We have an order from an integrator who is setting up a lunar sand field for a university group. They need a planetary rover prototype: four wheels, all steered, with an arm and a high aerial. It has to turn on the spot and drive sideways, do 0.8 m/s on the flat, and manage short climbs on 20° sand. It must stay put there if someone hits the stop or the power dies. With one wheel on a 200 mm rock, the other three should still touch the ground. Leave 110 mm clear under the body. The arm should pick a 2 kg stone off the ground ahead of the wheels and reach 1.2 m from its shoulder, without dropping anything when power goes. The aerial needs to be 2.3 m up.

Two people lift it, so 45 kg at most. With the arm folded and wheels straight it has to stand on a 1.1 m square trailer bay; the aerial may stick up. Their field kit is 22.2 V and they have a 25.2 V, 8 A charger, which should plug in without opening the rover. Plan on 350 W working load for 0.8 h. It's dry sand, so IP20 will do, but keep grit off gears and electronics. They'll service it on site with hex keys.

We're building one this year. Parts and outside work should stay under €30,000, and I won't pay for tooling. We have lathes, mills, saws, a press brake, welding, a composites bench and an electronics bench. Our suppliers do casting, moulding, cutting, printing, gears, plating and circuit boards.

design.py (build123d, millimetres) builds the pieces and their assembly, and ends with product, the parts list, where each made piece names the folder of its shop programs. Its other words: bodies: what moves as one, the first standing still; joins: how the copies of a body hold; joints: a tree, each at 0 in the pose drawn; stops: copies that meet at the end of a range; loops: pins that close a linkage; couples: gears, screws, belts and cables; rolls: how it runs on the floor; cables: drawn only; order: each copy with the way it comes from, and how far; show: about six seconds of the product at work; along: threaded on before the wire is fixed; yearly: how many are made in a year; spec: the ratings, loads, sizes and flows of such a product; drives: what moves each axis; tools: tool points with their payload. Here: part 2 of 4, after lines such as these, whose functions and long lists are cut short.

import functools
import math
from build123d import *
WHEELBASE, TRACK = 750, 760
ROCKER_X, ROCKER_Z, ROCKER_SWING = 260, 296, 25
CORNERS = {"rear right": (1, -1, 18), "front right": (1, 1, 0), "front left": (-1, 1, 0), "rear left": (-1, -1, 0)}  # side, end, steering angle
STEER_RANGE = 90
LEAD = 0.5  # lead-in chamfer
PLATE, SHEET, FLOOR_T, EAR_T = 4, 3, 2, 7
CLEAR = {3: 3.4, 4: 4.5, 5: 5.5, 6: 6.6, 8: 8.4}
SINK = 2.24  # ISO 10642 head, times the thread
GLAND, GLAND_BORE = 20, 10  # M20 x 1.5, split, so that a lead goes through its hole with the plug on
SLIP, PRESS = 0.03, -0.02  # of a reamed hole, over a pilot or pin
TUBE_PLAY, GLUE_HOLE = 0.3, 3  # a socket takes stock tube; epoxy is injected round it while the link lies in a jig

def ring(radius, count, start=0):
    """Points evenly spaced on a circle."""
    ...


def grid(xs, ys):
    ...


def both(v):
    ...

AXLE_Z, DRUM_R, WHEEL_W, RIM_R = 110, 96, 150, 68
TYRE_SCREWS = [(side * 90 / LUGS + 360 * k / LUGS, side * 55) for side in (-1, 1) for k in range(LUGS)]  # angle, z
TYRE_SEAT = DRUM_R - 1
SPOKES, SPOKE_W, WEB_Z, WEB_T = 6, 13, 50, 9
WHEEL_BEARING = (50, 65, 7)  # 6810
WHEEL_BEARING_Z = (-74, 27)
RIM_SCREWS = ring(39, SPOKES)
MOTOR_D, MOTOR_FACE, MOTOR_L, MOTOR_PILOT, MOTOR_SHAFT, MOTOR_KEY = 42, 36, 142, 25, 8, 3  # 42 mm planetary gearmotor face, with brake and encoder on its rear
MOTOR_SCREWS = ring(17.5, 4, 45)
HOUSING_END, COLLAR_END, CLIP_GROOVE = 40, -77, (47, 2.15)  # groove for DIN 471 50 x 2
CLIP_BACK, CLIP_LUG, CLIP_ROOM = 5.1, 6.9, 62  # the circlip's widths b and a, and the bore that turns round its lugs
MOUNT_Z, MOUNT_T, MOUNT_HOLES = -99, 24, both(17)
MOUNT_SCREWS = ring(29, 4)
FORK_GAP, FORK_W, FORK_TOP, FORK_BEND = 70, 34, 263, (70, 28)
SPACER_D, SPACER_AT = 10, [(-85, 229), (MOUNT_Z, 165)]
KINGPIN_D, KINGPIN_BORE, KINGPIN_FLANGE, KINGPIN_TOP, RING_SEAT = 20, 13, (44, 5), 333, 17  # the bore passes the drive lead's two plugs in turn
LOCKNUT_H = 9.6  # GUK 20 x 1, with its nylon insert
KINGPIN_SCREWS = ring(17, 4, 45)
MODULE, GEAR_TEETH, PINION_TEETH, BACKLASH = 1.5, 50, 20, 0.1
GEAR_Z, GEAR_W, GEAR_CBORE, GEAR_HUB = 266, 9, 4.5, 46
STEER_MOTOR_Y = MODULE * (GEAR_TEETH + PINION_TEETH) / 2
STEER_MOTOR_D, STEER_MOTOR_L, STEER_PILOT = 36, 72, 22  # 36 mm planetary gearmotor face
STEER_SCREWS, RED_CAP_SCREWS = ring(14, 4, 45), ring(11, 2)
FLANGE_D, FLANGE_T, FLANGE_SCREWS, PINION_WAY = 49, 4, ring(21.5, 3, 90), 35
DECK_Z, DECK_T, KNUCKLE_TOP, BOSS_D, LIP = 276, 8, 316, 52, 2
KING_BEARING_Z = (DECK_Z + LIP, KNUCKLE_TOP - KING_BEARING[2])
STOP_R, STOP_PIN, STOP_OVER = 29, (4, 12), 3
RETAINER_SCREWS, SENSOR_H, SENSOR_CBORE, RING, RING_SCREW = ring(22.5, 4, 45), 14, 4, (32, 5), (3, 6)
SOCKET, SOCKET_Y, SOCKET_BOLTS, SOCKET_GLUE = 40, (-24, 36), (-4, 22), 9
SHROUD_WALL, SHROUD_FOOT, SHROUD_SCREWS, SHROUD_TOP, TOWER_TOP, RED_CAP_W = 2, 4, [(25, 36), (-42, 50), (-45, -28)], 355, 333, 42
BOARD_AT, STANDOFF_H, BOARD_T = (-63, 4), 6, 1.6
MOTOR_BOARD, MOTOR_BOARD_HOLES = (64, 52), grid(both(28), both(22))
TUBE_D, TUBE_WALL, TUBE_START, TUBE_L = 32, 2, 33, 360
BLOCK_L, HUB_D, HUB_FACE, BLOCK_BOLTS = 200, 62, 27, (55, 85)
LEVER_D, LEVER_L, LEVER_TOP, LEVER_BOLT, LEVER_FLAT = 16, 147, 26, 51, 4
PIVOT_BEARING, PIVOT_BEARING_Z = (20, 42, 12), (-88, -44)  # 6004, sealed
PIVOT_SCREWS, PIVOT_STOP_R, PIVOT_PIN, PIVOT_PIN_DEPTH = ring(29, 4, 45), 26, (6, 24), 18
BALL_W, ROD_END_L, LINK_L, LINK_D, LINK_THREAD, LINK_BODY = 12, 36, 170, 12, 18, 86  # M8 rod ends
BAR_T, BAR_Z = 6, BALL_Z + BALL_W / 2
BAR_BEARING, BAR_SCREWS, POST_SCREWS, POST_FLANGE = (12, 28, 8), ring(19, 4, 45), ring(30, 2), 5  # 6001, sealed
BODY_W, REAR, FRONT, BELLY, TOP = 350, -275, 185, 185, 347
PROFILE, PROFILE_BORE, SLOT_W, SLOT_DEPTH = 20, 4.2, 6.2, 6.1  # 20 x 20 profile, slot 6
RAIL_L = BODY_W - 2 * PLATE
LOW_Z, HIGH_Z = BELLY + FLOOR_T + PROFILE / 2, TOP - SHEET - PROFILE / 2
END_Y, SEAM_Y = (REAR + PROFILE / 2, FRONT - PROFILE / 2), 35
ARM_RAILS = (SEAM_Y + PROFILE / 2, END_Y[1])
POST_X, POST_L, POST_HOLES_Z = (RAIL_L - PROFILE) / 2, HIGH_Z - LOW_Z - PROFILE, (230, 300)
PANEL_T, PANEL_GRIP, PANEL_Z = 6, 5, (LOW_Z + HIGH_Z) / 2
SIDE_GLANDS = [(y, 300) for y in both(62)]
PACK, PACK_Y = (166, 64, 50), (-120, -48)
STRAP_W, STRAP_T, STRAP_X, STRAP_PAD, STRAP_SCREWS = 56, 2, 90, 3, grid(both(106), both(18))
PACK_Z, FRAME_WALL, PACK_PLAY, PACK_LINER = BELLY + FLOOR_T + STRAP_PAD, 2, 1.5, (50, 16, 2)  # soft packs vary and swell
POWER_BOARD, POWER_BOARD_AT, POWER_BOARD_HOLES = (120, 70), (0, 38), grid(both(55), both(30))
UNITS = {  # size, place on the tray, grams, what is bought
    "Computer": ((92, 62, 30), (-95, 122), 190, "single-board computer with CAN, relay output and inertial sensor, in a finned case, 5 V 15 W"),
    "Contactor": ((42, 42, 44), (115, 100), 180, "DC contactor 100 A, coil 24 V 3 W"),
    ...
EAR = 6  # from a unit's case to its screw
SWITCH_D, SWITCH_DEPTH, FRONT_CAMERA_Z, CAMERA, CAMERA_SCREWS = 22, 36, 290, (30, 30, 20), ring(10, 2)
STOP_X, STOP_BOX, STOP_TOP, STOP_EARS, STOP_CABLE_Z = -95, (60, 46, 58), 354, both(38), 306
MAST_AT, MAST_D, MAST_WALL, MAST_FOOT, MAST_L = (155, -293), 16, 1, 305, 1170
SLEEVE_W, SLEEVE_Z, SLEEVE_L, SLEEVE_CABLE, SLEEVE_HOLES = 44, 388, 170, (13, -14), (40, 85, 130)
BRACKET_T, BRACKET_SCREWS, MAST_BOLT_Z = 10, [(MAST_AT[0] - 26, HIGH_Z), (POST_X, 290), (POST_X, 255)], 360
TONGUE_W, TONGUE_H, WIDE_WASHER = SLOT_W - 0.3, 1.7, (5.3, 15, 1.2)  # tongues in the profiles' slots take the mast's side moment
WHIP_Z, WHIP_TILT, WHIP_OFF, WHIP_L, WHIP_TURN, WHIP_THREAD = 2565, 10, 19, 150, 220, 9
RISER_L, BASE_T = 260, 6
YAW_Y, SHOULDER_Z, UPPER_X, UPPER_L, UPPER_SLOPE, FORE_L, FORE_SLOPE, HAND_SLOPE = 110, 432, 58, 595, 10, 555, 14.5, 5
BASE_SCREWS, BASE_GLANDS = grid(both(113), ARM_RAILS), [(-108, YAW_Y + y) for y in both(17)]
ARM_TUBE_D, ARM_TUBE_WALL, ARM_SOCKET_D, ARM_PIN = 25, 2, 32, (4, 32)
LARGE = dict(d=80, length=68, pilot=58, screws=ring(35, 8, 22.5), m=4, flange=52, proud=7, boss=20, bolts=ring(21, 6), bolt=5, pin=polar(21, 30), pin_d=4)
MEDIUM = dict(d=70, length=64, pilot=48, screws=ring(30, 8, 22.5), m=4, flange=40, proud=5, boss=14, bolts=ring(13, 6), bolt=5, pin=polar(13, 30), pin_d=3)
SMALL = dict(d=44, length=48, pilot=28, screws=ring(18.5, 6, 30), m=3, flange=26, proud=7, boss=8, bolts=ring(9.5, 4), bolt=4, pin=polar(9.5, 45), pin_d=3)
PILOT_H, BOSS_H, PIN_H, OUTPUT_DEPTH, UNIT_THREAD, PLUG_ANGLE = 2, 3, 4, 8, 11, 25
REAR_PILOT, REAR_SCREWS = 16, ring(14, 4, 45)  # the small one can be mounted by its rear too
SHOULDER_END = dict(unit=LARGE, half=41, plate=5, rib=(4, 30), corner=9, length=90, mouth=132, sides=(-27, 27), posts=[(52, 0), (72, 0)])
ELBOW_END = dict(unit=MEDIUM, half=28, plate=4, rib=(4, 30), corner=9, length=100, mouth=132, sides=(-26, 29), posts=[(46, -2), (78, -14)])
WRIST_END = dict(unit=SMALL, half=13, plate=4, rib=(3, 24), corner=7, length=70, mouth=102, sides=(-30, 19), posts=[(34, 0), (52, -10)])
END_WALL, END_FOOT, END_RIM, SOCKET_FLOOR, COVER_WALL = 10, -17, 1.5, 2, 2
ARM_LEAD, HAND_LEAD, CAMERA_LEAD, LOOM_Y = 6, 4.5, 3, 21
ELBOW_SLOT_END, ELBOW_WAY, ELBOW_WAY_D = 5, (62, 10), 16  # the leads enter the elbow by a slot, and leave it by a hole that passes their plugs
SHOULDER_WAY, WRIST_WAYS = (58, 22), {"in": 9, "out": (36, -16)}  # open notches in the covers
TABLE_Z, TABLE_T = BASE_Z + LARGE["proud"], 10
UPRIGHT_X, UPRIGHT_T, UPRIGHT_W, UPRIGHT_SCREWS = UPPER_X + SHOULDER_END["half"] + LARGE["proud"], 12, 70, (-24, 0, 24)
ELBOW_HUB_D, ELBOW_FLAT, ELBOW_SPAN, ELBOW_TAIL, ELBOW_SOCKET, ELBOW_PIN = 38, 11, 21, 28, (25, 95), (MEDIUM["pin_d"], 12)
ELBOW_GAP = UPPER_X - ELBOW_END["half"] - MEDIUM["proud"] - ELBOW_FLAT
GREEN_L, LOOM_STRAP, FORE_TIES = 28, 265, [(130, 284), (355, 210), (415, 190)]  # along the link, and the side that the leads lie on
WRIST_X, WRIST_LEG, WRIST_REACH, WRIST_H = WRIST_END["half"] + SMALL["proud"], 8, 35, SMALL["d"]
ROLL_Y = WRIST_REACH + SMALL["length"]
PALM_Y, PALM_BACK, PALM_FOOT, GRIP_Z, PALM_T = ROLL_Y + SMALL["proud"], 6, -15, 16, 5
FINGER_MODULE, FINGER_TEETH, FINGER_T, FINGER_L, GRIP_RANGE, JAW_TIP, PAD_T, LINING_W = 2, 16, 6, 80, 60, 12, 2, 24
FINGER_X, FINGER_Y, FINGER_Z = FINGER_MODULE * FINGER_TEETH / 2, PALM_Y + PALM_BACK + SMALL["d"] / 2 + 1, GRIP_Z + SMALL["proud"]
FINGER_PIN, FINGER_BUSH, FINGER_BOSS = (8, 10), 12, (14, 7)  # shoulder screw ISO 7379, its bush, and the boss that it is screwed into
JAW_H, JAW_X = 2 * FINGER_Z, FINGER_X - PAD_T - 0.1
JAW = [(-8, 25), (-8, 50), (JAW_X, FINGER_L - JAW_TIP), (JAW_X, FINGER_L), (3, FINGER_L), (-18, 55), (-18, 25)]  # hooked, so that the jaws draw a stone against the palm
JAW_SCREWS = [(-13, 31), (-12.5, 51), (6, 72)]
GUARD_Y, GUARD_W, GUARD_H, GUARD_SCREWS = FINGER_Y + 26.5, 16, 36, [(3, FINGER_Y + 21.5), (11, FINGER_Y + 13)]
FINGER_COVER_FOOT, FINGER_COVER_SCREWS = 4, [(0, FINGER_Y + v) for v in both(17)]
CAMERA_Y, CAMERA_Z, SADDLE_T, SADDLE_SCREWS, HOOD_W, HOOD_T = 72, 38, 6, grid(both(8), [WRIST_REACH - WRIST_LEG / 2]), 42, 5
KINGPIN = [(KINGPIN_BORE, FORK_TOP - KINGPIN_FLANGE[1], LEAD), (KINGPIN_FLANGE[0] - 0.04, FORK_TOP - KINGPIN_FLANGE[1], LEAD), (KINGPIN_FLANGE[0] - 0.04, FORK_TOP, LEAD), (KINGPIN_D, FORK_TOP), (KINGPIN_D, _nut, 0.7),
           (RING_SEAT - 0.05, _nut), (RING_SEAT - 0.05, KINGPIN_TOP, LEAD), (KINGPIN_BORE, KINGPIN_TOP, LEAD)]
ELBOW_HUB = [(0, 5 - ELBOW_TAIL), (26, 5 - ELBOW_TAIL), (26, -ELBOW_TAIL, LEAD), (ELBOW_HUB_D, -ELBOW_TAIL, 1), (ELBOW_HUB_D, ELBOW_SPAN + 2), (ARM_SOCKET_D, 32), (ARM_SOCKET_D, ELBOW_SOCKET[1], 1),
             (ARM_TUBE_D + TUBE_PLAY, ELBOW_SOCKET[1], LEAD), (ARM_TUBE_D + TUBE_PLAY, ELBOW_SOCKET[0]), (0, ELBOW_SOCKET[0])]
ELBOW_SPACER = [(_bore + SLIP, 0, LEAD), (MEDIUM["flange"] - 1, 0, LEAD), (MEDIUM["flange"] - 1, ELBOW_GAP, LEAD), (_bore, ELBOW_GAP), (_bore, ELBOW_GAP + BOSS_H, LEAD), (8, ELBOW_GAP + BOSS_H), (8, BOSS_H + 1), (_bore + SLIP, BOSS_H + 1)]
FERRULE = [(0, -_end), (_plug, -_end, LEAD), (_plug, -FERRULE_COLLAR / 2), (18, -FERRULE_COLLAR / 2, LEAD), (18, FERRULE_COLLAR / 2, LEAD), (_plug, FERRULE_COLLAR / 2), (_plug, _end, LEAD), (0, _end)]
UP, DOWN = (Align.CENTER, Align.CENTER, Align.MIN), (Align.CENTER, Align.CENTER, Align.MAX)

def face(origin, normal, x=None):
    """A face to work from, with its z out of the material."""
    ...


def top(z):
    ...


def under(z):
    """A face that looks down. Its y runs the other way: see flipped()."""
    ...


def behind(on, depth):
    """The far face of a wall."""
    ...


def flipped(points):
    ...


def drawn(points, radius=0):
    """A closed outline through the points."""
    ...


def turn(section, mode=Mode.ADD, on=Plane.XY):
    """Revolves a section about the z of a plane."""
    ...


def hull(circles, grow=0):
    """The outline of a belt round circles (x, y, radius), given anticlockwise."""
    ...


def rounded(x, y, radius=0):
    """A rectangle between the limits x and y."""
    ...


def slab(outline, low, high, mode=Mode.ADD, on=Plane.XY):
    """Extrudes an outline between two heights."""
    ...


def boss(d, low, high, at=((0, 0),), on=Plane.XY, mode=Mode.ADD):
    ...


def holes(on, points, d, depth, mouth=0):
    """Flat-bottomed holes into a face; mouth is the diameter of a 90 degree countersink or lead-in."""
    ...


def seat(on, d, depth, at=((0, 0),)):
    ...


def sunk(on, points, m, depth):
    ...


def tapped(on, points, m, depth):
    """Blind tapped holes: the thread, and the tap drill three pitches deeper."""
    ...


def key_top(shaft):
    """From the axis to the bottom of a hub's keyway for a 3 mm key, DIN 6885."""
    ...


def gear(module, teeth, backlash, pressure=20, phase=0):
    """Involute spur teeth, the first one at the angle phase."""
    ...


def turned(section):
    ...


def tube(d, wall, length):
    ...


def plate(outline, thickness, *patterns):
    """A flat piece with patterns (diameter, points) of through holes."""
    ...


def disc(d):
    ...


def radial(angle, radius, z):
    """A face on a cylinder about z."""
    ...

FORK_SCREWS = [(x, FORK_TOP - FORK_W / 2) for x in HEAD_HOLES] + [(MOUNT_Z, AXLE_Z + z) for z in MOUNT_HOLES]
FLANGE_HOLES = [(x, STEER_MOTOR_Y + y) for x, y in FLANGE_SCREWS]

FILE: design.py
def make_pack_pad():
    """Foam, 4 thick before it is squeezed"""
    return plate(rounded(both(PACK[0] / 2 - 6), both(STRAP_W / 2 - 2), 4), STRAP_PAD + 1)


def make_pack_liner():
    """Foam on the frame's walls, which takes up the play round a pack"""
    return plate(rounded(both(PACK_LINER[0] / 2), both(PACK_LINER[1] / 2), 2), PACK_LINER[2])


def make_power_board():
    return plate(rounded(both(POWER_BOARD[0] / 2), both(POWER_BOARD[1] / 2), 2), BOARD_T, (3.2, POWER_BOARD_HOLES))


def make_stop_box():
    """Hangs on the top rail, and is closed by the rear panel; x = 0 is its middle."""
    (w, deep, h), wall, back, rail = STOP_BOX, 3, REAR + (PROFILE - PANEL_T) / 2 - 0.3, HIGH_Z - PROFILE / 2 - 0.3
    with BuildPart() as box:
        slab(rounded(both(w / 2), (REAR - deep, REAR)), STOP_TOP - h, STOP_TOP)
        fillet(box.edges().filter_by(Axis.Z).group_by(Axis.Y)[0], 4)
        slab(rounded(both(w / 2), (REAR, back)), STOP_TOP - h, rail)
        slab(rounded(both(STOP_EARS[1] + 7), (REAR - EAR_T, REAR)), HIGH_Z - 8, HIGH_Z + 8)
        slab(rounded(both(w / 2 - wall), (REAR - deep + wall, back)), STOP_TOP - h + wall, STOP_TOP - wall, Mode.SUBTRACT)
        slab(rounded(both(w / 2 - 10), (REAR - deep, REAR - deep + 1)), STOP_TOP - 32, STOP_TOP - 10, Mode.SUBTRACT)
        holes(top(STOP_TOP), [(0, REAR - deep / 2)], SWITCH_D + 0.5, wall)  # 22 mm panel cut-out
        holes(face((0, REAR - EAR_T, HIGH_Z), (0, -1, 0)), grid(STOP_EARS, [0]), CLEAR[5], EAR_T)
    return box.part


# ======== Mast
def make_mast_bracket():
    """Keyed into the slots of the top rail and the corner post, and screwed to both."""
    (x, y), (on_rail, upper, lower), nut = MAST_AT, BRACKET_SCREWS, 10
    across = lambda middle: [middle + v for v in both(TONGUE_W / 2)]
    with BuildPart() as bracket:
        slab(drawn([(x - 35, SLEEVE_Z - 20), (x - 35, HIGH_Z - 10), (POST_X - 10, lower[1] - 9), (x + 18, lower[1] - 9), (x + 18, SLEEVE_Z - 20)], 3), -REAR, BRACKET_T - REAR, on=Plane.XZ)
        slab(rounded((x - 16, x + 16), (y - 13, REAR), 4), MAST_FOOT - 6, SLEEVE_Z)
        for along_x, along_z in (((on_rail[0] + nut, POST_X + 7), across(HIGH_Z)), (across(POST_X), (upper[1] + nut, HIGH_Z - 12)), (across(POST_X), (lower[1] + nut, upper[1] - 7))):
            slab(rounded(along_x, along_z, 1), -REAR - TONGUE_H, -REAR, on=Plane.XZ)
        seat(top(SLEEVE_Z), MAST_D + 0.3, SLEEVE_Z - MAST_FOOT, [MAST_AT])
        holes(Plane.XZ.offset(BRACKET_T - REAR), BRACKET_SCREWS, CLEAR[5], BRACKET_T)
        holes(face((x + 16, y, MAST_BOLT_Z), (1, 0, 0)), [(0, 0)], CLEAR[4], 32)
    return bracket.part


def make_mast_sleeve():
    """Guards the mast's foot and guides the antenna lead."""
    half, wall = SLEEVE_W / 2, 2.5
    with BuildPart() as sleeve:
        slab(rounded(both(half), both(half), 5), 0, SLEEVE_L)
        chamfer(sleeve.edges().group_by(Axis.Z)[-1], 1.5)
        slab(rounded(both(half - wall), both(half - wall), 3), 0, SLEEVE_L - 4, Mode.SUBTRACT)
        boss(MAST_D + 5, 0, SLEEVE_L)
        with PolarLocations(0, 2, 0, 180):
            Box(SLEEVE_W - 2, 2, SLEEVE_L - 3, align=UP)
        seat(under(0), MAST_D + 0.3, SLEEVE_L)
        holes(top(SLEEVE_L), [SLEEVE_CABLE], 10, 5)  # passes an SMA plug
        for angle in range(0, 360, 90):
            holes(radial(angle, half, 0), grid(SLEEVE_HOLES, [-10]), 3, wall + 1)
    return sleeve.part


def make_mast_tube():
    return tube(MAST_D, MAST_WALL, MAST_L)


def make_mast_foot_tube():
    with BuildPart() as mast:
        add(make_mast_tube())
        holes(face((MAST_D / 2, 0, MAST_BOLT_Z - MAST_FOOT), (1, 0, 0)), [(0, 0)], CLEAR[4], MAST_D)
    return mast.part


def make_ferrule():
    return turned(FERRULE)


def make_mast_cap():
    return turned([(MAST_D + 0.3, -18, LEAD), (20, -18), (22, 3, 1), (0, 3), (0, 0), (MAST_D + 0.3, 0)])


WHIP_SEAT = Plane(Pos(WHIP_OFF, 0, 0) * Rot(0, WHIP_TILT, 0))


def make_whip_clamp():
    with BuildPart() as clamp:
        boss(MAST_D + 6, -10, 10)
        slab(rounded((0, WHIP_OFF), both(4)), -8, 8)
        boss(14, -10, 10, on=WHIP_SEAT)
        seat(top(10), MAST_D + 0.3, 20)
        seat(WHIP_SEAT.offset(10), WHIP_THREAD + 0.4, 20)
    return clamp.part


# ======== Arm
def case_holes(on, unit, depth, at=(0, 0)):
    """For an actuator behind a wall: the bore for its pilot, and countersunk screws."""
    seat(behind(on, depth), unit["pilot"] + 0.05, depth, flipped([at]))
    sunk(on, [(at[0] + x, at[1] + y) for x, y in unit["screws"]], unit["m"], depth)


def flange_holes(on, unit, depth, countersunk=False, pin=SLIP):
    """For an actuator's output behind a wall: its boss centres the piece, its dowel clocks it, and its bolts carry the torque by friction."""
    seat(behind(on, depth), unit["boss"] + SLIP, depth)
    holes(on, [unit["pin"]], unit["pin_d"] + pin, depth)
    holes(on, unit["bolts"], CLEAR[unit["bolt"]], depth, SINK * unit["bolt"] * countersunk)


def make_arm_base():
    with BuildPart() as base:
        add(plate(rounded(both(RISER_L / 2 + SHEET), (SEAM_Y, FRONT), 3), BASE_T, (CLEAR[5], BASE_SCREWS), (GLAND, BASE_GLANDS)))
        case_holes(top(BASE_T), LARGE, BASE_T, (0, YAW_Y))
    return base.part


def make_riser_cover():
    return plate(rounded((SEAM_Y, FRONT), both(PROFILE / 2 - 0.2), 1), SHEET, (CLEAR[5], grid(ARM_RAILS, [0])))


UPRIGHT_HOLES, UPRIGHT_H = grid([UPRIGHT_X + UPRIGHT_T / 2], UPRIGHT_SCREWS), SHOULDER_Z - TABLE_Z - TABLE_T


def make_turntable():
    edge, half = UPRIGHT_X + UPRIGHT_T, UPRIGHT_W / 2
    with BuildPart() as table:
        slab(hull([(0, 0, 40), (edge - 3, -half, 4), (edge - 3, half, 4)]), 0, TABLE_T)
        flange_holes(top(TABLE_T), LARGE, TABLE_T, countersunk=True)
        sunk(under(0), UPRIGHT_HOLES, 6, TABLE_T)
    return table.part


def make_upright():
    """Bolted to the shoulder actuator's output; z along the axis, x down."""
    half, crown = UPRIGHT_W / 2, 28
    with BuildPart() as upright:
        with BuildSketch() as outline:
            add(drawn([(UPRIGHT_H, -half), (UPRIGHT_H, half), (UPRIGHT_H - 16, half), (-crown, crown), (-crown, -crown), (UPRIGHT_H - 16, -half)]))
            fillet(outline.vertices().group_by(Axis.X)[0], 8)
        extrude(amount=UPRIGHT_T)
        flange_holes(top(UPRIGHT_T), LARGE, UPRIGHT_T)
        tapped(face((UPRIGHT_H, 0, UPRIGHT_T / 2), (1, 0, 0)), grid(UPRIGHT_SCREWS, [0]), 6, 14)
    return upright.part


def end_outline(end, grow=0):
    """A cradle's sides, from round the actuator to the socket's mouth."""
    return hull([(0, 0, end["unit"]["d"] / 2 + END_RIM), *((end["mouth"], y - math.copysign(5, y), 5) for y in end["sides"])], grow)


def band(start=-150, stop=150):
    return rounded((start, stop), both(60))


def rib_start(end):
    return round(0.18 * end["unit"]["d"])


def socket_floor(end):
    return end["length"] - END_WALL + SOCKET_FLOOR


def pin_at(end):
    return end["mouth"] - 20


def cradle_channel(end):
    """Plate, two ribs and the end wall, which is still solid out to the socket's mouth."""
    half, (rib, rib_h), wall = end["half"], end["rib"], end["length"] - END_WALL
    with BuildSketch() as bay:
        add(end_outline(end, -rib))
        add(band(wall), mode=Mode.SUBTRACT)
        fillet(bay.vertices().group_by(Axis.X)[-1], end["corner"])
        Circle(end["unit"]["d"] / 2 + 0.5)
        add(band(stop=rib_start(end)))
    with BuildPart() as channel:
        slab(end_outline(end), END_FOOT, half + end["plate"])
        slab(band(end["mouth"]), END_FOOT, half + end["plate"], Mode.SUBTRACT)
        slab(band(stop=wall), END_FOOT, half - rib_h, Mode.SUBTRACT)
        slab(bay.sketch, END_FOOT, half, Mode.SUBTRACT)
    return channel.part


def cradle(end):
    """A link's end: the actuator is screwed to its plate, and the tube is pinned and bonded in its socket."""
    outer, mouth = end["half"] + end["plate"], end["mouth"]
    with BuildPart() as part:
        add(cradle_channel(end))
        slab(band(end["length"]), END_FOOT, outer, Mode.SUBTRACT)
        boss(ARM_SOCKET_D, end["length"], mouth, on=Plane.YZ)
        seat(face((mouth, 0, 0), (1, 0, 0)), ARM_TUBE_D + TUBE_PLAY, mouth - socket_floor(end))
        holes(under(END_FOOT), [(pin_at(end), 0)], ARM_PIN[0] + PRESS, -2 * END_FOOT)
        holes(under(END_FOOT), [(end["length"] + 4, 0)], GLUE_HOLE, -END_FOOT)
        case_holes(top(outer), end["unit"], end["plate"])
        holes(top(outer), end["posts"], CLEAR[3], end["plate"])
        if end is ELBOW_END:
            slab(hull([(x, LOOM_Y, ARM_LEAD / 2 + 0.5) for x in ELBOW_SLOT]), END_FOOT, ELBOW_SLOT_END, Mode.SUBTRACT)
            holes(top(outer), [ELBOW_WAY], ELBOW_WAY_D, end["plate"])
    return part.part


ELBOW_SLOT = (ELBOW_END["length"] - 26, ELBOW_END["length"] + 4)


def make_cradle():
    return cradle(SHOULDER_END)


def make_elbow_cradle():
    return cradle(ELBOW_END)


def make_wrist_cradle():
    return cradle(WRIST_END)


def cover(end):
    """Closes the plugs' bay beside the actuator; two posts stand on the cradle's plate. It lifts off over the plugged leads."""
    unit, half, length = end["unit"], end["half"], end["length"]
    low, seam, notch = half - unit["length"], half - end["rib"][1] - 0.3, HAND_LEAD / 2 + 0.75
    with BuildSketch() as outline:
        add(end_outline(end))
        add(band(stop=length), mode=Mode.INTERSECT)
    with BuildSketch() as hollow:
        add(end_outline(end, -COVER_WALL))
        add(band(stop=length - COVER_WALL), mode=Mode.INTERSECT)
    with BuildPart() as lid:
        slab(outline.sketch, low, seam)
        chamfer(lid.edges().group_by(Axis.Z)[0], 1.5)
        slab(hollow.sketch, low + COVER_WALL, seam, Mode.SUBTRACT)
        slab(band(length - END_WALL - 0.3), END_FOOT - 0.3, seam, Mode.SUBTRACT)
        slab(band(stop=rib_start(end)), low, seam, Mode.SUBTRACT)
        boss(unit["d"] + 1, low, seam, mode=Mode.SUBTRACT)
        boss(8, low + COVER_WALL, half, end["posts"])
        holes(top(half), end["posts"], 2.3, 11)
        if end is SHOULDER_END:
            slab(hull([(x, SHOULDER_WAY[1], ARM_LEAD / 2 + 0.75) for x in (0, SHOULDER_WAY[0])]), low, low + COVER_WALL, Mode.SUBTRACT)
        if end is WRIST_END:
            slab(hull([(0, 0, notch), (*WRIST_WAYS["out"], notch)]), low, low + COVER_WALL, Mode.SUBTRACT)
            slab(hull([(WRIST_WAYS["in"], z, notch) for z in (END_FOOT - 4, 0)]), length - COVER_WALL, length, Mode.SUBTRACT, Plane.YZ)
    return lid.part


def make_drive_cover():
    return cover(SHOULDER_END)


def make_elbow_cover():
    return cover(ELBOW_END)


def make_wrist_cover():
    return cover(WRIST_END)


def make_green_collar():
    """Sits on the upper tube against the elbow's cradle; the two leads clip into it on its +x side."""
    with BuildPart() as collar:
        slab(hull([(0, 0, ARM_TUBE_D / 2 + 5), (LOOM_Y, 0, 7.5)]), 0, GREEN_L)
        chamfer(collar.edges().group_by(Axis.Z)[-1], 1)
        seat(top(GREEN_L), ARM_TUBE_D + TUBE_PLAY, GREEN_L)
        holes(top(GREEN_L), [(LOOM_Y, 0)], ARM_LEAD + CAMERA_LEAD + 1, GREEN_L)
        slab(rounded((LOOM_Y, LOOM_Y + 8), both(ARM_LEAD / 2 - 0.5)), 0, GREEN_L, Mode.SUBTRACT)
    return collar.part


# A tube's start along its link, its length, and its two pin holes, which one jig drills parallel
UPPER_TUBE = (socket_floor(SHOULDER_END), UPPER_L - socket_floor(SHOULDER_END) - socket_floor(ELBOW_END), (pin_at(SHOULDER_END), UPPER_L - pin_at(ELBOW_END)))
FORE_TUBE = (ELBOW_SOCKET[0], FORE_L - ELBOW_SOCKET[0] - socket_floor(WRIST_END), (ELBOW_SOCKET[1] - 20, FORE_L - pin_at(WRIST_END)))
TUBE_SIDE = face((ARM_TUBE_D / 2, 0, 0), (1, 0, 0), (0, 0, 1))


def arm_tube(start, length, pins):
    with BuildPart() as link:
        add(tube(ARM_TUBE_D, ARM_TUBE_WALL, length))
        holes(TUBE_SIDE, [(at - start, 0) for at in pins], ARM_PIN[0] + SLIP, ARM_TUBE_D)
    return link.part


def make_upper_tube():
    return arm_tube(*UPPER_TUBE)


def make_fore_tube():
    return arm_tube(*FORE_TUBE)


ELBOW_FACE, ELBOW_SIDE = (face((-x, 0, 0), (-1, 0, 0), (0, 0, 1)) for x in (ELBOW_FLAT, ARM_SOCKET_D / 2))
ELBOW_GLUE = ELBOW_SOCKET[0] + 12


def make_elbow_hub():
    """The forearm's root: z along the tube, bolted through the spacer to the elbow's output along x."""
    with BuildPart() as hub:
        turn(ELBOW_HUB)
        for side in (-1, 1):
            slab(rounded(sorted((side * ELBOW_FLAT, side * ELBOW_HUB_D)), both(ELBOW_HUB_D)), -ELBOW_SPAN, ELBOW_SPAN, Mode.SUBTRACT)
        flange_holes(ELBOW_FACE, MEDIUM, 2 * ELBOW_FLAT, pin=PRESS)
        holes(ELBOW_SIDE, [(FORE_TUBE[2][0], 0)], ARM_PIN[0] + PRESS, ARM_SOCKET_D)
        holes(ELBOW_SIDE, [(ELBOW_GLUE, 0)], GLUE_HOLE, ARM_SOCKET_D / 2)
    return hub.part


def make_elbow_spacer():
    """Holds the forearm clear of the cradle; the hand's leads lie round it"""
    with BuildPart() as spacer:
        turn(ELBOW_SPACER)
        holes(top(ELBOW_GAP), MEDIUM["bolts"], CLEAR[MEDIUM["bolt"]], ELBOW_GAP)
        holes(top(ELBOW_GAP), [MEDIUM["pin"]], MEDIUM["pin_d"] + SLIP, ELBOW_GAP)
    return spacer.part


WRIST_FACE, ROLL_FACE, PALM_FACE = face((WRIST_X + WRIST_LEG, 0, 0), (1, 0, 0)), Plane.XZ.offset(WRIST_LEG - WRIST_REACH), face((0, PALM_Y + PALM_BACK, 0), (0, 1, 0), (-1, 0, 0))


def make_wrist_bracket():
    """Bolted to the wrist's output along x; the roll actuator stands on its front leg."""
    inner, outer, back, tail, half = WRIST_X, WRIST_X + WRIST_LEG, WRIST_REACH - WRIST_LEG, -18, WRIST_H / 2
    with BuildPart() as bracket:
        with BuildSketch(top(-half)) as outline:
            add(drawn([(inner, tail), (outer, tail), (outer, WRIST_REACH), (-half, WRIST_REACH), (-half, back), (inner, back)]))
            fillet([v for v in outline.vertices() if v.Y > back - 1 and v.X > 0], 5.5)
        extrude(amount=WRIST_H)
        flange_holes(WRIST_FACE, SMALL, WRIST_LEG, countersunk=True)
        seat(behind(ROLL_FACE, WRIST_LEG), REAR_PILOT + SLIP, WRIST_LEG)
        sunk(ROLL_FACE, REAR_SCREWS, 3, WRIST_LEG)
        tapped(top(half), SADDLE_SCREWS, 3, 5.5)
    return bracket.part


def make_camera_saddle():
    """Carries the hand's camera over the roll actuator."""
    low, half = WRIST_H / 2, CAMERA[0] / 2
    with BuildPart() as saddle:
        slab(rounded(both(half), (WRIST_REACH - WRIST_LEG, ROLL_Y - 2), 2), low, low + SADDLE_T)
        slab(rounded(both(half), (CAMERA_Y - CAMERA[1] / 2, ROLL_Y - 2), 2), low, CAMERA_Z)
        boss(SMALL["d"] + 1, -ROLL_Y, -WRIST_REACH, on=Plane.XZ, mode=Mode.SUBTRACT)
        holes(top(low + SADDLE_T), SADDLE_SCREWS, CLEAR[3], SADDLE_T)
        holes(top(CAMERA_Z), [(x, CAMERA_Y + y) for x, y in CAMERA_SCREWS], 2.3, 10)
    return saddle.part


def make_hood():
    half = HOOD_W / 2
    with BuildPart() as hood:
        slab(rounded(both(half), (-half, half - 3), 6), -8, HOOD_T)
        chamfer(hood.edges().group_by(Axis.Z)[-1], 3)
        slab(rounded(both(CAMERA[0] / 2 + 0.4), (-CAMERA[1] / 2 - 0.4, half)), -8, 0, Mode.SUBTRACT)
        holes(top(HOOD_T), CAMERA_SCREWS, CLEAR[3], HOOD_T)
    return hood.part


GUARD_NOSE = [(x, GUARD_Y - 3, 3) for x in both(3 - GUARD_W / 2)]


def make_palm():
    """An angle: its back is bolted to the roll actuator's output, and the grip actuator hangs under its deck."""
    deck, back = GRIP_Z + PALM_T, [(x, PALM_Y + 3, 3) for x in both(18)]
    with BuildPart() as palm:
        slab(hull([*back, (FINGER_X, FINGER_Y, SMALL["d"] / 2 + 1), *GUARD_NOSE, (-FINGER_X, FINGER_Y, SMALL["d"] / 2 + 1)]), GRIP_Z, deck)
        slab(hull(back), PALM_FOOT, GRIP_Z)
        boss(FINGER_BOSS[0], GRIP_Z - FINGER_BOSS[1], GRIP_Z, [(FINGER_X, FINGER_Y)])
        flange_holes(PALM_FACE, SMALL, PALM_BACK, countersunk=True)
        case_holes(top(deck), SMALL, PALM_T, (-FINGER_X, FINGER_Y))
        holes(top(deck), [(FINGER_X, FINGER_Y)], 6, PALM_T + FINGER_BOSS[1])
        holes(top(deck), GUARD_SCREWS + FINGER_COVER_SCREWS, 3, PALM_T)
    return palm.part


def make_palm_guard():
    """The palm's face, in front of the grip actuator"""
    with BuildPart() as guard:
        slab(hull([(*GUARD_SCREWS[1], 4), *GUARD_NOSE]), GRIP_Z - GUARD_H, GRIP_Z)
        boss(SMALL["d"] + 1, GRIP_Z - GUARD_H, GRIP_Z, [(-FINGER_X, FINGER_Y)], mode=Mode.SUBTRACT)
        holes(top(GRIP_Z), GUARD_SCREWS, CLEAR[3], GUARD_H)
    return guard.part


def make_finger_cover():
    """Keeps grit off the fingers' gears. Each finger leaves it by a slot as wide as its swing, open below, so that the cover lifts off."""
    deck, finger_top = GRIP_Z + PALM_T, FINGER_Z + FINGER_T
    roof, pivot = finger_top + 5, [(FINGER_X, FINGER_Y)]
    gears = [(x, FINGER_Y, SMALL["d"] / 2) for x in both(FINGER_X)]
    with BuildPart() as shell:
        slab(hull(gears), deck, roof)
        boss(18, roof, roof + 5, pivot)  # over the shoulder screw's head
        slab(hull(gears, -COVER_WALL), deck, roof - COVER_WALL, Mode.SUBTRACT)
        boss(14, deck, roof + 3, pivot, mode=Mode.SUBTRACT)
        boss(9, deck, roof, FINGER_COVER_SCREWS)
        for side in (-1, 1):
            slab(rounded(sorted((side * 11, side * 40)), (FINGER_Y - 4, FINGER_Y + 24)), deck, finger_top + 1, Mode.SUBTRACT)
        holes(top(roof), FINGER_COVER_SCREWS, CLEAR[3], roof - deck)
        holes(top(roof), FINGER_COVER_SCREWS, 6.4, roof - deck - FINGER_COVER_FOOT)
    return shell.part


def finger_holes(side):
    return [(side * x, y) for x, y in JAW_SCREWS]


def finger(side):
    """A geared finger about its pivot; side is the way to the other finger."""
    with BuildPart() as part:
        slab(gear(FINGER_MODULE, FINGER_TEETH, 0.3, 25, 0 if side > 0 else 180 / FINGER_TEETH), 0, FINGER_T)
        slab(drawn([(side * x, y) for x, y in ((-12, 0), (4, 0), (4, 19), *JAW, (-12, 19))]), 0, FINGER_T)
        holes(top(FINGER_T), finger_holes(side), CLEAR[3], FINGER_T)
        if side > 0:
            flange_holes(top(FINGER_T), SMALL, FINGER_T)
        else:
            seat(under(0), FINGER_BUSH + PRESS, FINGER_T)
    return part.part


def make_driven_finger():
    return finger(1)


def make_following_finger():
    return finger(-1)


def make_jaw():
    """Turned over, it fits the other finger."""
    with BuildPart() as jaw:
        slab(drawn(JAW), *both(JAW_H / 2))
        holes(top(JAW_H / 2), JAW_SCREWS, 2.3, JAW_H)
    return jaw.part


def rubber_pad(wide, high):
    return plate(rounded(both(wide / 2), both(high / 2 - 0.5), 2), PAD_T)


def make_jaw_pad():
    return rubber_pad(JAW_TIP, JAW_H)


def make_jaw_lining():
    """Two line each jaw's hollow, and stand proud of its finger"""
    return rubber_pad(LINING_W, JAW_H)


def make_palm_pad():
    return rubber_pad(GUARD_W - 4, GUARD_H)


# ======== Bought parts, drawn simply
NUT_FLATS = {4: 7, 5: 8, 8: 13, WHIP_THREAD: 12, SWITCH_D: 27}


def hexagon(flats):
    return drawn(ring(flats / math.sqrt(3), 6))


def make_screw(standard):
    """From its name, such as ISO4762 M4x12; the head bears on z = 0."""
    kind, size = standard.split()
    d, length = map(float, size.lstrip("M").split("x"))
    head = {"ISO4762": {3: 5.5, 4: 7, 5: 8.5, 6: 10, 8: 13}.get(d), "ISO7380": 1.9 * d, "ISO10642": SINK * d, "TAPPING": 1.9 * d}[kind]
    crown, section = {
        "ISO4762": (d, [(d, 0), (head, 0), (head, d, d / 10)]),
        "ISO7380": (0.55 * d, [(d, 0), (head, 0), (head, 0.08 * d), (0.85 * head, 0.33 * d), (0.5 * head, 0.55 * d)]),
        "ISO10642": (0, [(d, (d - head) / 2), (head, 0)]),
        "TAPPING": (0.8 * d, [(d, 0), (head, 0), (head, 0.48 * d), (0.65 * head, 0.8 * d)]),
    }[kind]
    with BuildPart() as screw:
        turn([(0, -length), (d, -length, 0.12 * d), *section, (0, crown)])
        slab(hexagon(0.8 * d if kind == "ISO4762" else 0.6 * d), crown - 0.4 * d, crown, Mode.SUBTRACT)
    return screw.part


def make_nut(m, height, collar=0):
    with BuildPart() as nut:
        slab(hexagon(NUT_FLATS[m]), 0, height)
        if collar:
            boss(NUT_FLATS[m] - 0.5, height, height + collar)
        holes(under(0), [(0, 0)], m, height + collar)
    return nut.part


def make_washer(bore, d, thickness):
    return tube(d, (d - bore) / 2, thickness)


def make_dowel(d, length):
    return turned([(0, 0), (d, 0, 0.4), (d, length, 0.4), (0, length)])


def make_bearing_ring(size, outer, seal=None):
    """The outer ring has the balls and seals; with seal, these lie back from its faces up to that diameter."""
    bore, d, wide = size
    split = bore + 0.32 * (d - bore)
    if not outer:
        return turned([(bore, 0, 0.3), (split, 0), (split, wide), (bore, wide, 0.3)])
    side = [(split + 0.5, 0.3), (seal, 0.3), (seal, 0)] if seal else [(split + 0.5, 0)]
    return turned([*side, (d, 0, 0.3), (d, wide, 0.3), *((v, wide - z) for v, z in reversed(side))])


def make_circlip():
    inner, offset = CLIP_GROOVE[0] / 2, 1.3
    with BuildPart() as clip:
        slab(rounded((0, 40), both(8)), 0, 2)
        boss(2 * (inner + CLIP_LUG), 0, 2, mode=Mode.INTERSECT)
        boss(2 * (inner + CLIP_BACK - offset), 0, 2, [(-offset, 0)])
        holes(top(2), [(0, 0)], 2 * inner, 2)
        holes(top(2), grid([inner + 3.2], both(5)), 2.5, 2)
        slab(rounded((0, 40), both(2)), 0, 2, Mode.SUBTRACT)
    return clip.part


def make_locknut():
    with BuildPart() as nut:
        turn([(20, 0), (25, 0), (32, 1.5), (32, 6), (28, 6), (28, LOCKNUT_H, 1), (20, LOCKNUT_H)])
        with PolarLocations(16, 4):
            Box(4, 4, 6, align=UP, mode=Mode.SUBTRACT)
    return nut.part


def make_gland():
    with BuildPart() as gland:
        turn([(0, -8), (GLAND, -8, LEAD), (GLAND, 5.5), (23, 5.5), (23, 17), (16, 22), (0, 22)])
        slab(hexagon(24), 0, 4)
        holes(top(22), [(0, 0)], GLAND_BORE, 30)
    return gland.part

def make_slot_nut():
    """z = 0 is the profile's face, and x runs along the slot; the ball's spring presses it to the slot's floor, so the nut stays where it is set."""
    side = [(2.9, -0.6), (2.9, -1.8), (5, -1.8), (5, -3.4), (3.1, -5.3)]
    with BuildPart() as nut:
        slab(drawn(side + [(-y, z) for y, z in reversed(side)]), -4, 7.5, on=Plane.YZ)
        with Locations((5, 0, 1.5 - SLOT_DEPTH)):
            Sphere(1.5)
        holes(top(0), [(0, 0)], 5, 6)
    return nut.part


def make_standoff():
    with BuildPart() as post:
        slab(hexagon(5), 0, STANDOFF_H)
        boss(3, -4, 0)
        holes(top(STANDOFF_H), [(0, 0)], 3, 5)
    return post.part


def planetary(d, length, pilot, screws, m, rear=()):
    """A round gearmotor's case, with its face on z = 0."""
    with BuildPart() as case:
        turn([(0, -length), (d, -length, 1), (d, 0, 0.3), (pilot, 0), (pilot, 2), (MOTOR_SHAFT + 0.1, 2), (MOTOR_SHAFT + 0.1, -4), (12.1, -4), (12.1, -8), (0, -8)])
        holes(top(0), screws, m, 8)
        if rear:
            holes(under(-length), rear, 3, 6)
    return case.part


def keyed_shaft(start, end):
    """A gearmotor's output shaft from inside its gearbox to end, with the key from start on."""
    with BuildPart() as shaft:
        turn([(0, -7.95), (12, -7.95), (12, -4.05), (MOTOR_SHAFT, -4.05), (MOTOR_SHAFT, end, LEAD), (0, end)])
        slab(rounded((0, key_top(MOTOR_SHAFT) - 0.2), both(MOTOR_KEY / 2)), start + 0.5, end - 1)
    return shaft.part


def plug_face(unit, side):
    """One of an actuator's two like sockets, by which supply, run line and bus go on to the next."""
    return radial(side * PLUG_ANGLE, unit["d"] / 2, -unit["length"] / 2)


def make_actuator(unit):
    """The case, with its mounting face on z = 0."""
    length = unit["length"]
    with BuildPart() as case:
        turn([(0, -length), (unit["d"], -length, 1.5), (unit["d"], 0, 0.3), (unit["pilot"], 0), (unit["pilot"], PILOT_H, 0.3), (0, PILOT_H)])
        holes(top(PILOT_H), [(0, 0)], unit["flange"] + 0.1, PILOT_H + OUTPUT_DEPTH + 0.05)
        holes(top(0), unit["screws"], unit["m"], UNIT_THREAD)
        for side in (-1, 1):
            slab(rounded(both(7), both(3.5), 1), -3, 1, Mode.SUBTRACT, plug_face(unit, side))
        if unit is SMALL:
            boss(REAR_PILOT, -length - PILOT_H, -length)
            holes(under(-length), REAR_SCREWS, 3, 8)
    return case.part


def make_actuator_output(unit):
    proud = unit["proud"]
    with BuildPart() as output:
        turn([(0, -OUTPUT_DEPTH), (unit["flange"], -OUTPUT_DEPTH), (unit["flange"], proud, 0.3), (unit["boss"], proud), (unit["boss"], proud + BOSS_H, LEAD), (0, proud + BOSS_H)])
        boss(unit["pin_d"], proud, proud + PIN_H, [unit["pin"]])
        holes(top(proud), unit["bolts"], unit["bolt"], UNIT_THREAD)
    return output.part


def make_finger_bush():
    """z = 0 is the flange's underside."""
    (d, length), flange = FINGER_PIN, FINGER_Z - GRIP_Z - PALM_T
    return turned([(d + 0.04, 0), (16, 0), (16, flange), (FINGER_BUSH, flange), (FINGER_BUSH, length, LEAD), (d + 0.04, length)])


def make_shoulder_screw():
    """The shoulder bears on z = 0."""
    d, length = FINGER_PIN[0], FINGER_PIN[1] + 0.1
    with BuildPart() as screw:
        turn([(0, -11), (6, -11, 0.7), (6, 0), (d, 0), (d, length), (13, length), (13, length + 5.5, LEAD), (0, length + 5.5)])
        slab(hexagon(4), length + 2, length + 5.5, Mode.SUBTRACT)
    return screw.part


def make_hand_camera():
    with BuildPart() as camera:
        slab(rounded(both(CAMERA[0] / 2), both(CAMERA[1] / 2), 2), 0, CAMERA[2])
        boss(10, -CAMERA[1] / 2 - 3, 0, [(0, CAMERA[2] / 2 - 2)], Plane.XZ)
        holes(top(CAMERA[2]), CAMERA_SCREWS, CLEAR[3], CAMERA[2])
    return camera.part


def make_front_camera():
    with BuildPart() as camera:
        slab(rounded(both(CAMERA[0] / 2), both(CAMERA[1] / 2), 2), -CAMERA[2], 0)
        boss(10, 0, PLATE + 2)
        holes(top(0), CAMERA_SCREWS, 3, 8)
    return camera.part


def make_angle_ring():
    with BuildPart() as magnet:
        add(make_washer(RING_SEAT, *RING))
        holes(radial(0, RING[0] / 2, RING[1] / 2), [(0, 0)], RING_SCREW[0], RING[0] / 2)
    return magnet.part


def make_set_screw():
    d, length = RING_SCREW
    with BuildPart() as screw:
        turn([(0, -length), (d, -length, 0.5), (d, 0), (0, 0)])
        slab(hexagon(d / 2), -2, 0, Mode.SUBTRACT)
    return screw.part


def make_angle_sensor():
    with BuildPart() as sensor:
        add(plate(disc(BOSS_D), SENSOR_H, (CLEAR[3], RETAINER_SCREWS), (34, [(0, 0)])))
        holes(top(SENSOR_H), RETAINER_SCREWS, 6, SENSOR_CBORE)
    return sensor.part


def make_rod_end():
    """The eye about z, with its M8 shank along x."""
    with BuildPart() as eye:
        boss(24, -4.5, 4.5)
        boss(8.8, 0, 18, on=Plane.YZ)
        turn([(0, 17), (8.8, 17), (13, 20), (13, ROD_END_L), (0, ROD_END_L)], on=Plane.YZ)
        Sphere(8, mode=Mode.SUBTRACT)
        holes(Plane.YZ.offset(ROD_END_L), [(0, 0)], 8, 15)
    return eye.part


def make_rod_ball():
    with BuildPart() as ball:
        Sphere(7.95)
        boss(20, -BALL_W / 2, BALL_W / 2, mode=Mode.INTERSECT)
        holes(top(BALL_W / 2), [(0, 0)], 8.02, BALL_W)
    return ball.part


def make_unit(name):
    """An electronic unit in its case, with two ears."""
    length, wide, high = UNITS[name][0]
    with BuildPart() as unit:
        slab(rounded(both(length / 2), both(wide / 2), 2), 0, high)
        slab(rounded(both(length / 2 + 2 * EAR - 1), both(7), 3), 0, SHEET)
        holes(top(SHEET), grid(both(length / 2 + EAR), [0]), CLEAR[3], SHEET)
    return unit.part


def make_pack():
    return plate(rounded(both(PACK[0] / 2), both(PACK[1] / 2), 4), PACK[2])


def make_stop_button():
    return turned([(0, -26), (20, -26), (20, -12), (SWITCH_D, -12), (SWITCH_D, 0), (29, 0), (29, 8), (20, 10), (20, 16), (40, 17), (40, 25, 2), (26, 29), (0, 30)])


PANEL_BODY = [(0, -SWITCH_DEPTH), (20, -SWITCH_DEPTH), (20, -14), (SWITCH_D, -14), (SWITCH_D, 0)]


def make_main_switch():
    with BuildPart() as switch:
        turn([*PANEL_BODY, (32, 0), (30, 6), (0, 6)])
        slab(rounded(both(14), both(3), 2), 6, 16)
    return switch.part


def make_restart_button():
    return turned([*PANEL_BODY, (29, 0), (28, 9), (23, 9), (23, 7), (0, 7)])


def make_charge_socket():
    """With its dust cap on."""
    return turned([*PANEL_BODY, (30, 0), (30, 3), (26, 3), (26, 14, 2), (0, 14)])


def make_whip():
    return turned([(0, -22), (7, -22), (7, -14), (WHIP_THREAD, -14), (WHIP_THREAD, 10), (11, 10), (11, 30), (6, 40), (4, WHIP_L, 1), (0, WHIP_L)])


def make_tie(d, cable, wide):
    """A band round a tube and the cable, or pair of cables, that lies on its +x side."""
    circles = [(0, 0, d / 2), (d / 2 + cable / 2 + 0.3, 0, cable / 2 + 0.3)]
    with BuildPart() as tie:
        slab(hull(circles, 1.2), -wide / 2, wide / 2)
        slab(hull(circles), -wide / 2, wide / 2, Mode.SUBTRACT)
    return tie.part


# ======== Where each copy stands, on which body, and in what order it goes in
PLACES, BODIES, GROUPS, JOINS = {}, {"body": []}, [], []
X, Y, Z = Vector(1, 0, 0), Vector(0, 1, 0), Vector(0, 0, 1)
SCREW_NAMES = {"ISO4762": "Socket screw", "ISO7380": "Button screw", "ISO10642": "Countersunk screw", "TAPPING": "Tapping screw"}
SCREWS = {}  # those that go into tapped metal get medium thread-locker


def point(place, *local):
    return [round(v, 3) for v in (place * Pos(*local)).position]


def way(place, local):
    return [round(v, 5) for v in (place * Pos(local)).position - place.position]


def place(name, body, at):
    PLACES.setdefault(name, []).append(at)
    BODIES.setdefault(body, []).append(copy := f"{name}-{len(PLACES[name])}")
    return copy


class Bench:
    """A run of assembly steps. With a name it is built aside, and goes in later as one."""

    def __init__(self, name=None):
        self.name, self.steps = name, []

    def step(self, copies, towards, travel, **words):
        self.steps.append({"put": copies, **({"from": towards, "travel": travel} if self.steps and towards else {}), **words})

    def put(self, name, body, at, side=Z, travel=60, **words):
        """One copy, from the side given in its own coordinates."""
        self.step([copy := place(name, body, at)], side and way(at, side), travel, **words)
        return copy

    def many(self, name, body, on, points, side=Z, travel=40):
        self.step(copies := [place(name, body, on * Pos(*p)) for p in points], way(on, side), travel)
        return copies

    def screws(self, standard, body, on, points=((0, 0),), travel=None):
        """Screws into the face on, whose z points to their heads."""
        kind, size = standard.split()
        SCREWS[name := f"{SCREW_NAMES[kind]} {size}"] = standard
        return self.many(name, body, on, points, Z, travel or float(size.split("x")[1]) + 8)

    def washered(self, standard, body, on, points, wide=False):
        size = standard.split()[1].split("x")[0]
        self.many(f"Wide washer {size}" if wide else f"Washer {size}", body, on, points)
        self.screws(standard, body, level(on, WIDE_WASHER[2] if wide else {"M4": 0.8, "M5": 1}[size]), points)

    def unit(self, fixed, moving, side=Z, travel=60):
        """The two parts (name, body, place) of a bought unit."""
        self.step(copies := [place(*fixed), place(*moving)], way(fixed[2], side), travel)
        return copies

    def bearing(self, name, outer, inner, at, side=Z, travel=60):
        return self.unit((f"{name} outer ring", outer, at), (f"{name} inner ring", inner, at), side, travel)

    def bolts(self, m, length, grip, body, on, points=((0, 0),)):
        self.screws(f"ISO4762 M{m}x{length}", body, on, points)
        self.many(f"Lock nut M{m}", body, on * under(-grip).location, flipped(points), Z, length - grip + 6)

    def take(self, other, towards, travel):
        GROUPS.append({"group": other.name, "steps": other.steps})
        self.step([f"@{other.name}"], towards, travel)


def join(a, b, how):
    JOINS.append([a, b, how])


def level(at, z):
    return at * Pos(0, 0, z)


def below(at, z):
    return at * under(z).location


def hinge(name, on, moves, at, axis=Z, **words):
    JOINTS.append({"name": name, "type": "hinge", "on": on, "moves": moves, "at": point(at, 0, 0, 0), "axis": way(at, axis), **words})


def drive(joint, by, rated, peak, speed, **words):
    DRIVES.append({"joint": joint, "by": by, "rated": rated, "peak": peak, "speed": speed, **words})


def cable(d, *stations, finish="black rubber"):
    """Each station is a body, a place, and points (x, y, z[, direction]) in that place's coordinates."""
    through = [[body, point(at, *p[:3]), *([way(at, p[3])] if len(p) > 3 else [])] for body, at, points in stations for p in points]
    CABLES.append({"d": d, "finish": finish, "through": through})


JOINTS, DRIVES, COUPLES, LOOPS, STOPS, CABLES, WHEELS = [], [], [], [], [], [], []
WORLD, SIDES = Location(), {1: "right", -1: "left"}


def board_on_posts(bench, name, body, at, holes_at):
    bench.many("Standoff", body, at, holes_at)
    bench.put(name, body, level(at, STANDOFF_H))
    bench.screws("ISO7380 M3x6", body, level(at, STANDOFF_H + BOARD_T), holes_at)


def rocker_frame(side):
    return Rot(0, 0, 90 - 90 * side) * Pos(ROCKER_X, 0, ROCKER_Z) * Rot(0, 90, 0)


def corner_frames(name):
    """The knuckle's, the fork's and the wheel's place, and the hand of the knuckle."""
    side, end, steer = CORNERS[name]
    knuckle = Pos(side * TRACK / 2, end * WHEELBASE / 2, 0) * Rot(0, 0, 90 - 90 * side)
    fork = knuckle * Rot(0, 0, steer)
    return knuckle, fork, fork * Pos(0, 0, AXLE_Z) * Rot(0, 90, 0), -side * end


def build_hub(name):
    """The gearmotor in its housing, the hub on two bearings round it, and the wheel on the hub."""
    at, hand = corner_frames(name)[2:]
    fork, wheel, hub, bench = f"{name} fork", f"{name} wheel", Bench(f"{name} hub"), Bench(f"{name} wheel drive")
    hub.put("Wheel hub", wheel, at)
    hub.bearing("Wheel bearing", wheel, fork, level(at, WHEEL_BEARING_Z[0]), Z, 130)
    hub.put("Wheel spacer", wheel, at, Z, 120)
    hub.bearing("Wheel bearing", wheel, fork, level(at, WHEEL_BEARING_Z[1]), Z, 30)
    bench.put("Motor housing", fork, at)
    motor = bench.unit(("Drive motor", fork, level(at, MOTOR_FACE)), ("Drive motor shaft", wheel, level(at, MOTOR_FACE)), -Z, 180)
    bench.screws("ISO10642 M4x10", fork, level(at, HOUSING_END), MOTOR_SCREWS)
    bench.take(hub, way(at, Z), 150)
    bench.put("Circlip", fork, level(at, WHEEL_BEARING_Z[1] + WHEEL_BEARING[2]), Z, 40)
    bench.put("Drive disc", wheel, at, Z, 40)
    bench.put("Motor mount", fork, at, -Z, 40)
    bench.put("Motor cap", fork, level(at, cap := MOUNT_Z - MOUNT_T / 2 - PLATE), -Z, 20)
    bench.screws("ISO4762 M4x35", fork, below(at, cap), MOUNT_SCREWS)
    bench.put("Gland", fork, below(at, cap), Z, 20)
    bench.put("Rim", wheel, at, Z, 160)
    bench.washered("ISO4762 M4x25", wheel, level(at, WEB_Z + WEB_T), RIM_SCREWS)
    tyre = bench.put("Tyre", wheel, at * Rot(90 + 90 * hand, 0, 0), Z * -hand, 160)
    for angle, z in TYRE_SCREWS:
        bench.screws("TAPPING 4.2x38", wheel, at * radial(angle, TYRE_SEAT, z).location)
    hinge(f"{name} drive", fork, wheel, at, Z * -CORNERS[name][0])
    drive(f"{name} drive", motor, 3.8, 9.9, 480, brake=True)  # 77 mN m x 71 x 0.7; the peak is the driver's 6 A; the brake holds 7 N m; all speeds are those at 22.2 V
    WHEELS.append([f"{name} drive", tyre])
    return bench


def build_corner(name, tube_copy):
    at, fork_at, wheel_at, hand = corner_frames(name)
    side, end, steer = CORNERS[name]
    rocker, fork, rotor, deck = f"{SIDES[side]} rocker", f"{name} fork", f"{name} pinion", DECK_Z + DECK_T
    handed, suffix = (lambda points: [(x, hand * y) for x, y in points]), "" if hand > 0 else " mirrored"
    motor_at, pinion_at = at * Pos(0, hand * STEER_MOTOR_Y, 0), at * Pos(0, hand * STEER_MOTOR_Y, 0) * Rot(0, 0, -steer * GEAR_TEETH / PINION_TEETH)
    gear_at, board_at = fork_at * Rot(0, 0, 90 - 90 * hand), at * Pos(BOARD_AT[0], hand * BOARD_AT[1], deck)

    pin = Bench(f"{name} kingpin")
    pin.put("Fork head", fork, fork_at)
    pin.put("Kingpin", fork, fork_at, Z, 20)
    pin.put("Gear pan" + suffix, rocker, at, Z, 80)
    wheel = pin.put("Steering gear", fork, gear_at, Z, 80)
    pin.screws("ISO4762 M4x20", fork, level(fork_at, GEAR_Z + GEAR_W - GEAR_CBORE), KINGPIN_SCREWS, 70)
    join(pin.put("Steering stop pin", fork, gear_at * Pos(0, -STOP_R, GEAR_Z + 1), Z, 70), wheel, "press")

    steerer = Bench(f"{name} steering motor")
    steerer.put("Motor flange", rocker, motor_at * Rot(0, 0, 90 - 90 * hand))
    motor = steerer.unit(("Steering motor", rocker, below(motor_at, deck)), ("Steering motor shaft", rotor, below(pinion_at, deck)), -Z, 30)
    steerer.screws("ISO7380 M3x10", rocker, below(motor_at, deck - FLANGE_T), STEER_SCREWS)
    join(pinion := steerer.put("Pinion", rotor, pinion_at, -Z, 20), motor[1], "glue")  # the key drives it; retaining compound keeps it on

    bench = Bench(f"{name} corner")
    join(bench.put("Knuckle" + suffix, rocker, at), tube_copy, "glue")
    bench.bearing("Kingpin bearing", rocker, fork, level(at, KING_BEARING_Z[0]), Z, 50)
    bench.put("King spacer", rocker, at, Z, 40)
    bench.put("King sleeve", fork, fork_at, Z, 40)
    bench.bearing("Kingpin bearing", rocker, fork, level(at, KING_BEARING_Z[1]), Z, 20)
    bench.take(pin, [0, 0, -1], 80)
    bench.put("Retainer", rocker, level(at, KNUCKLE_TOP))
    bench.put("Locknut", fork, level(fork_at, KNUCKLE_TOP))
    bench.put("Angle ring", fork, ring_at := level(fork_at, KINGPIN[5][1]))
    bench.put("Set screw", fork, ring_at * radial(0, KINGPIN[5][0] / 2 + RING_SCREW[1], RING[1] / 2).location, Z, 12)
    bench.put("Angle sensor", rocker, level(at, KNUCKLE_TOP + SHEET))
    bench.screws("ISO4762 M3x20", rocker, level(at, KNUCKLE_TOP + SHEET + SENSOR_H - SENSOR_CBORE), RETAINER_SCREWS)
    bench.take(steerer, [0, 0, 1], 100)
    bench.screws("ISO4762 M3x8", rocker, level(at, deck), handed(FLANGE_HOLES), 90)
    board_on_posts(bench, "Motor board", rocker, board_at, MOTOR_BOARD_HOLES)
    bench.put("Shroud" + suffix, rocker, at, Z, 100)
    bench.screws("TAPPING 2.9x19", rocker, level(at, deck + SHROUD_FOOT), handed(SHROUD_SCREWS), 90)
    bench.put("Red cap", rocker, level(motor_at, deck + STEER_MOTOR_L))
    bench.screws("ISO7380 M3x8", rocker, level(motor_at, deck + STEER_MOTOR_L + SHEET), RED_CAP_SCREWS)
    plates = [fork_at * Plane.XZ.offset(v).location for v in (FORK_GAP / 2, -FORK_GAP / 2 - PLATE)]
    for k, (plate_at, outside) in enumerate(zip(plates, (level(plates[0], PLATE), below(plates[1], 0)))):
        seen = flipped if k else list
        bench.put("Fork plate", fork, plate_at, Z * (1 - 2 * k), 60)
        bench.screws("ISO7380 M5x12", fork, outside, seen(FORK_SCREWS[:2]))
        if not k:
            bench.many("Fork spacer", fork, fork_at * Plane.XZ.location, SPACER_AT, -Z, 80)
            bench.take(build_hub(name), way(fork_at, Y), 200)
        bench.screws("ISO7380 M5x12", fork, outside, seen(FORK_SCREWS[2:]))
        bench.screws("ISO7380 M4x12", fork, outside, seen(SPACER_AT))

    hinge(f"{name} steering", rocker, fork, level(at, DECK_Z), range=[-STEER_RANGE - steer, STEER_RANGE - steer])
    hinge(f"{name} pinion", rocker, rotor, level(motor_at, DECK_Z))
    COUPLES.append({"follows": f"{name} pinion", "drive": f"{name} steering", "ratio": -GEAR_TEETH / PINION_TEETH, "between": [pinion, wheel]})
    drive(f"{name} steering", motor, 3.7, 10.7, 133)  # 1.55 N m at the gearmotor, and 4.5 at the driver's 2 A, x 2.5 x 0.95
    return bench


def build_side_plate(side, plate_at):
    """A side plate with its rocker pivot."""
    at, rocker, bench = rocker_frame(side), f"{SIDES[side]} rocker", Bench(f"{SIDES[side]} side plate")
    housing = bench.put("Pivot housing", "body", at)
    join(pin := bench.put("Rocker stop pin", "body", at * Pos(PIVOT_STOP_R, 0, PIVOT_BEARING_Z[1] + PIVOT_BEARING[2] - PIVOT_PIN_DEPTH), Z, 20), housing, "press")
    bench.bearing("Pivot bearing", "body", rocker, level(at, PIVOT_BEARING_Z[1]), Z, 30)
    shaft = bench.put("Pivot shaft", rocker, at, Z, 90)
    bench.put("Pivot sleeve", rocker, at, -Z, 60)
    bench.bearing("Pivot bearing", "body", rocker, level(at, PIVOT_BEARING_Z[0]), -Z, 40)
    bench.put("Locknut", rocker, below(at, PIVOT_BEARING_Z[0]), Z, 20)
    bench.put("Side plate", "body", plate_at, Z * -side, 30)
    bench.screws("ISO4762 M5x12", "body", below(at, RAIL_L / 2 - ROCKER_X), PIVOT_SCREWS)
    bench.many("Gland", "body", *((level(plate_at, PLATE), SIDE_GLANDS) if side > 0 else (below(plate_at, 0), flipped(SIDE_GLANDS))))
    STOPS.extend({"joint": rocker, "at": v, "between": [shaft, pin]} for v in both(ROCKER_SWING))
    return bench


def build_rocker(side):
    """Block, lever, two tubes and two corners. The cross bolts clock the tubes, and the epoxy takes up their play."""
    at, rocker, half = rocker_frame(side), f"{SIDES[side]} rocker", SOCKET / 2
    bench, upright = Bench(f"{SIDES[side]} side"), Rot(0, 0, 90 - 90 * side) * Pos(ROCKER_X, 0, ROCKER_Z)
    block = bench.put("Rocker block", rocker, at)
    bench.put("Lever", rocker, upright, -Z, 60)
    bench.bolts(5, 50, SOCKET, rocker, level(at, half), [(LEVER_BOLT, 0)])
    for name, (s, end, _) in CORNERS.items():
        if s == side:
            along = Pos(side * ROCKER_X, 0, ROCKER_Z) * Rot(-90 * end, 0, 0)
            join(tube_copy := bench.put("Rocker tube", rocker, level(along, TUBE_START), Z, 80), block, "glue")
            bench.bolts(5, 50, SOCKET, rocker, Pos(side * ROCKER_X, 0, ROCKER_Z + half), [(0, end * y) for y in BLOCK_BOLTS])
            bench.take(build_corner(name, tube_copy), [0, end, 0], 80)
            bench.bolts(5, 50, SOCKET, rocker, Pos(side * ROCKER_X, 0, ROCKER_Z + half), [(0, end * (WHEELBASE / 2 - y)) for y in SOCKET_BOLTS])
    hinge(rocker, "body", rocker, at, Z * side, range=list(both(ROCKER_SWING)), holds_by="load")  # free: the ground and the differential set it
    return bench


def build_differential(main):
    at, bench = Pos(0, -LINK_L, 0), Bench("differential bar")
    main.put("Bar post", "body", at, -Z)
    main.screws("ISO7380 M5x12", "body", below(at, BELLY - POST_FLANGE), POST_SCREWS)
    bench.put("Bar hub", "bar", at)
    for k in (1, 0):
        bench.bearing("Bar bearing", "bar", "body", level(at, BAR_Z + BAR_T + k * BAR_BEARING[2]), -Z, 30)
    bench.put("Differential bar", "bar", level(at, BAR_Z), -Z, 20)
    bench.screws("ISO7380 M4x16", "bar", below(at, BAR_Z), BAR_SCREWS)
    main.take(bench, [0, 0, -1], 50)
    main.put("Washer M8", "body", below(at, BAR_Z + BAR_T), Z, 20)
    main.put("Lock nut M8", "body", below(at, BAR_Z + BAR_T - 3), Z, 20)
    hinge("differential", "body", "bar", level(at, BAR_Z))
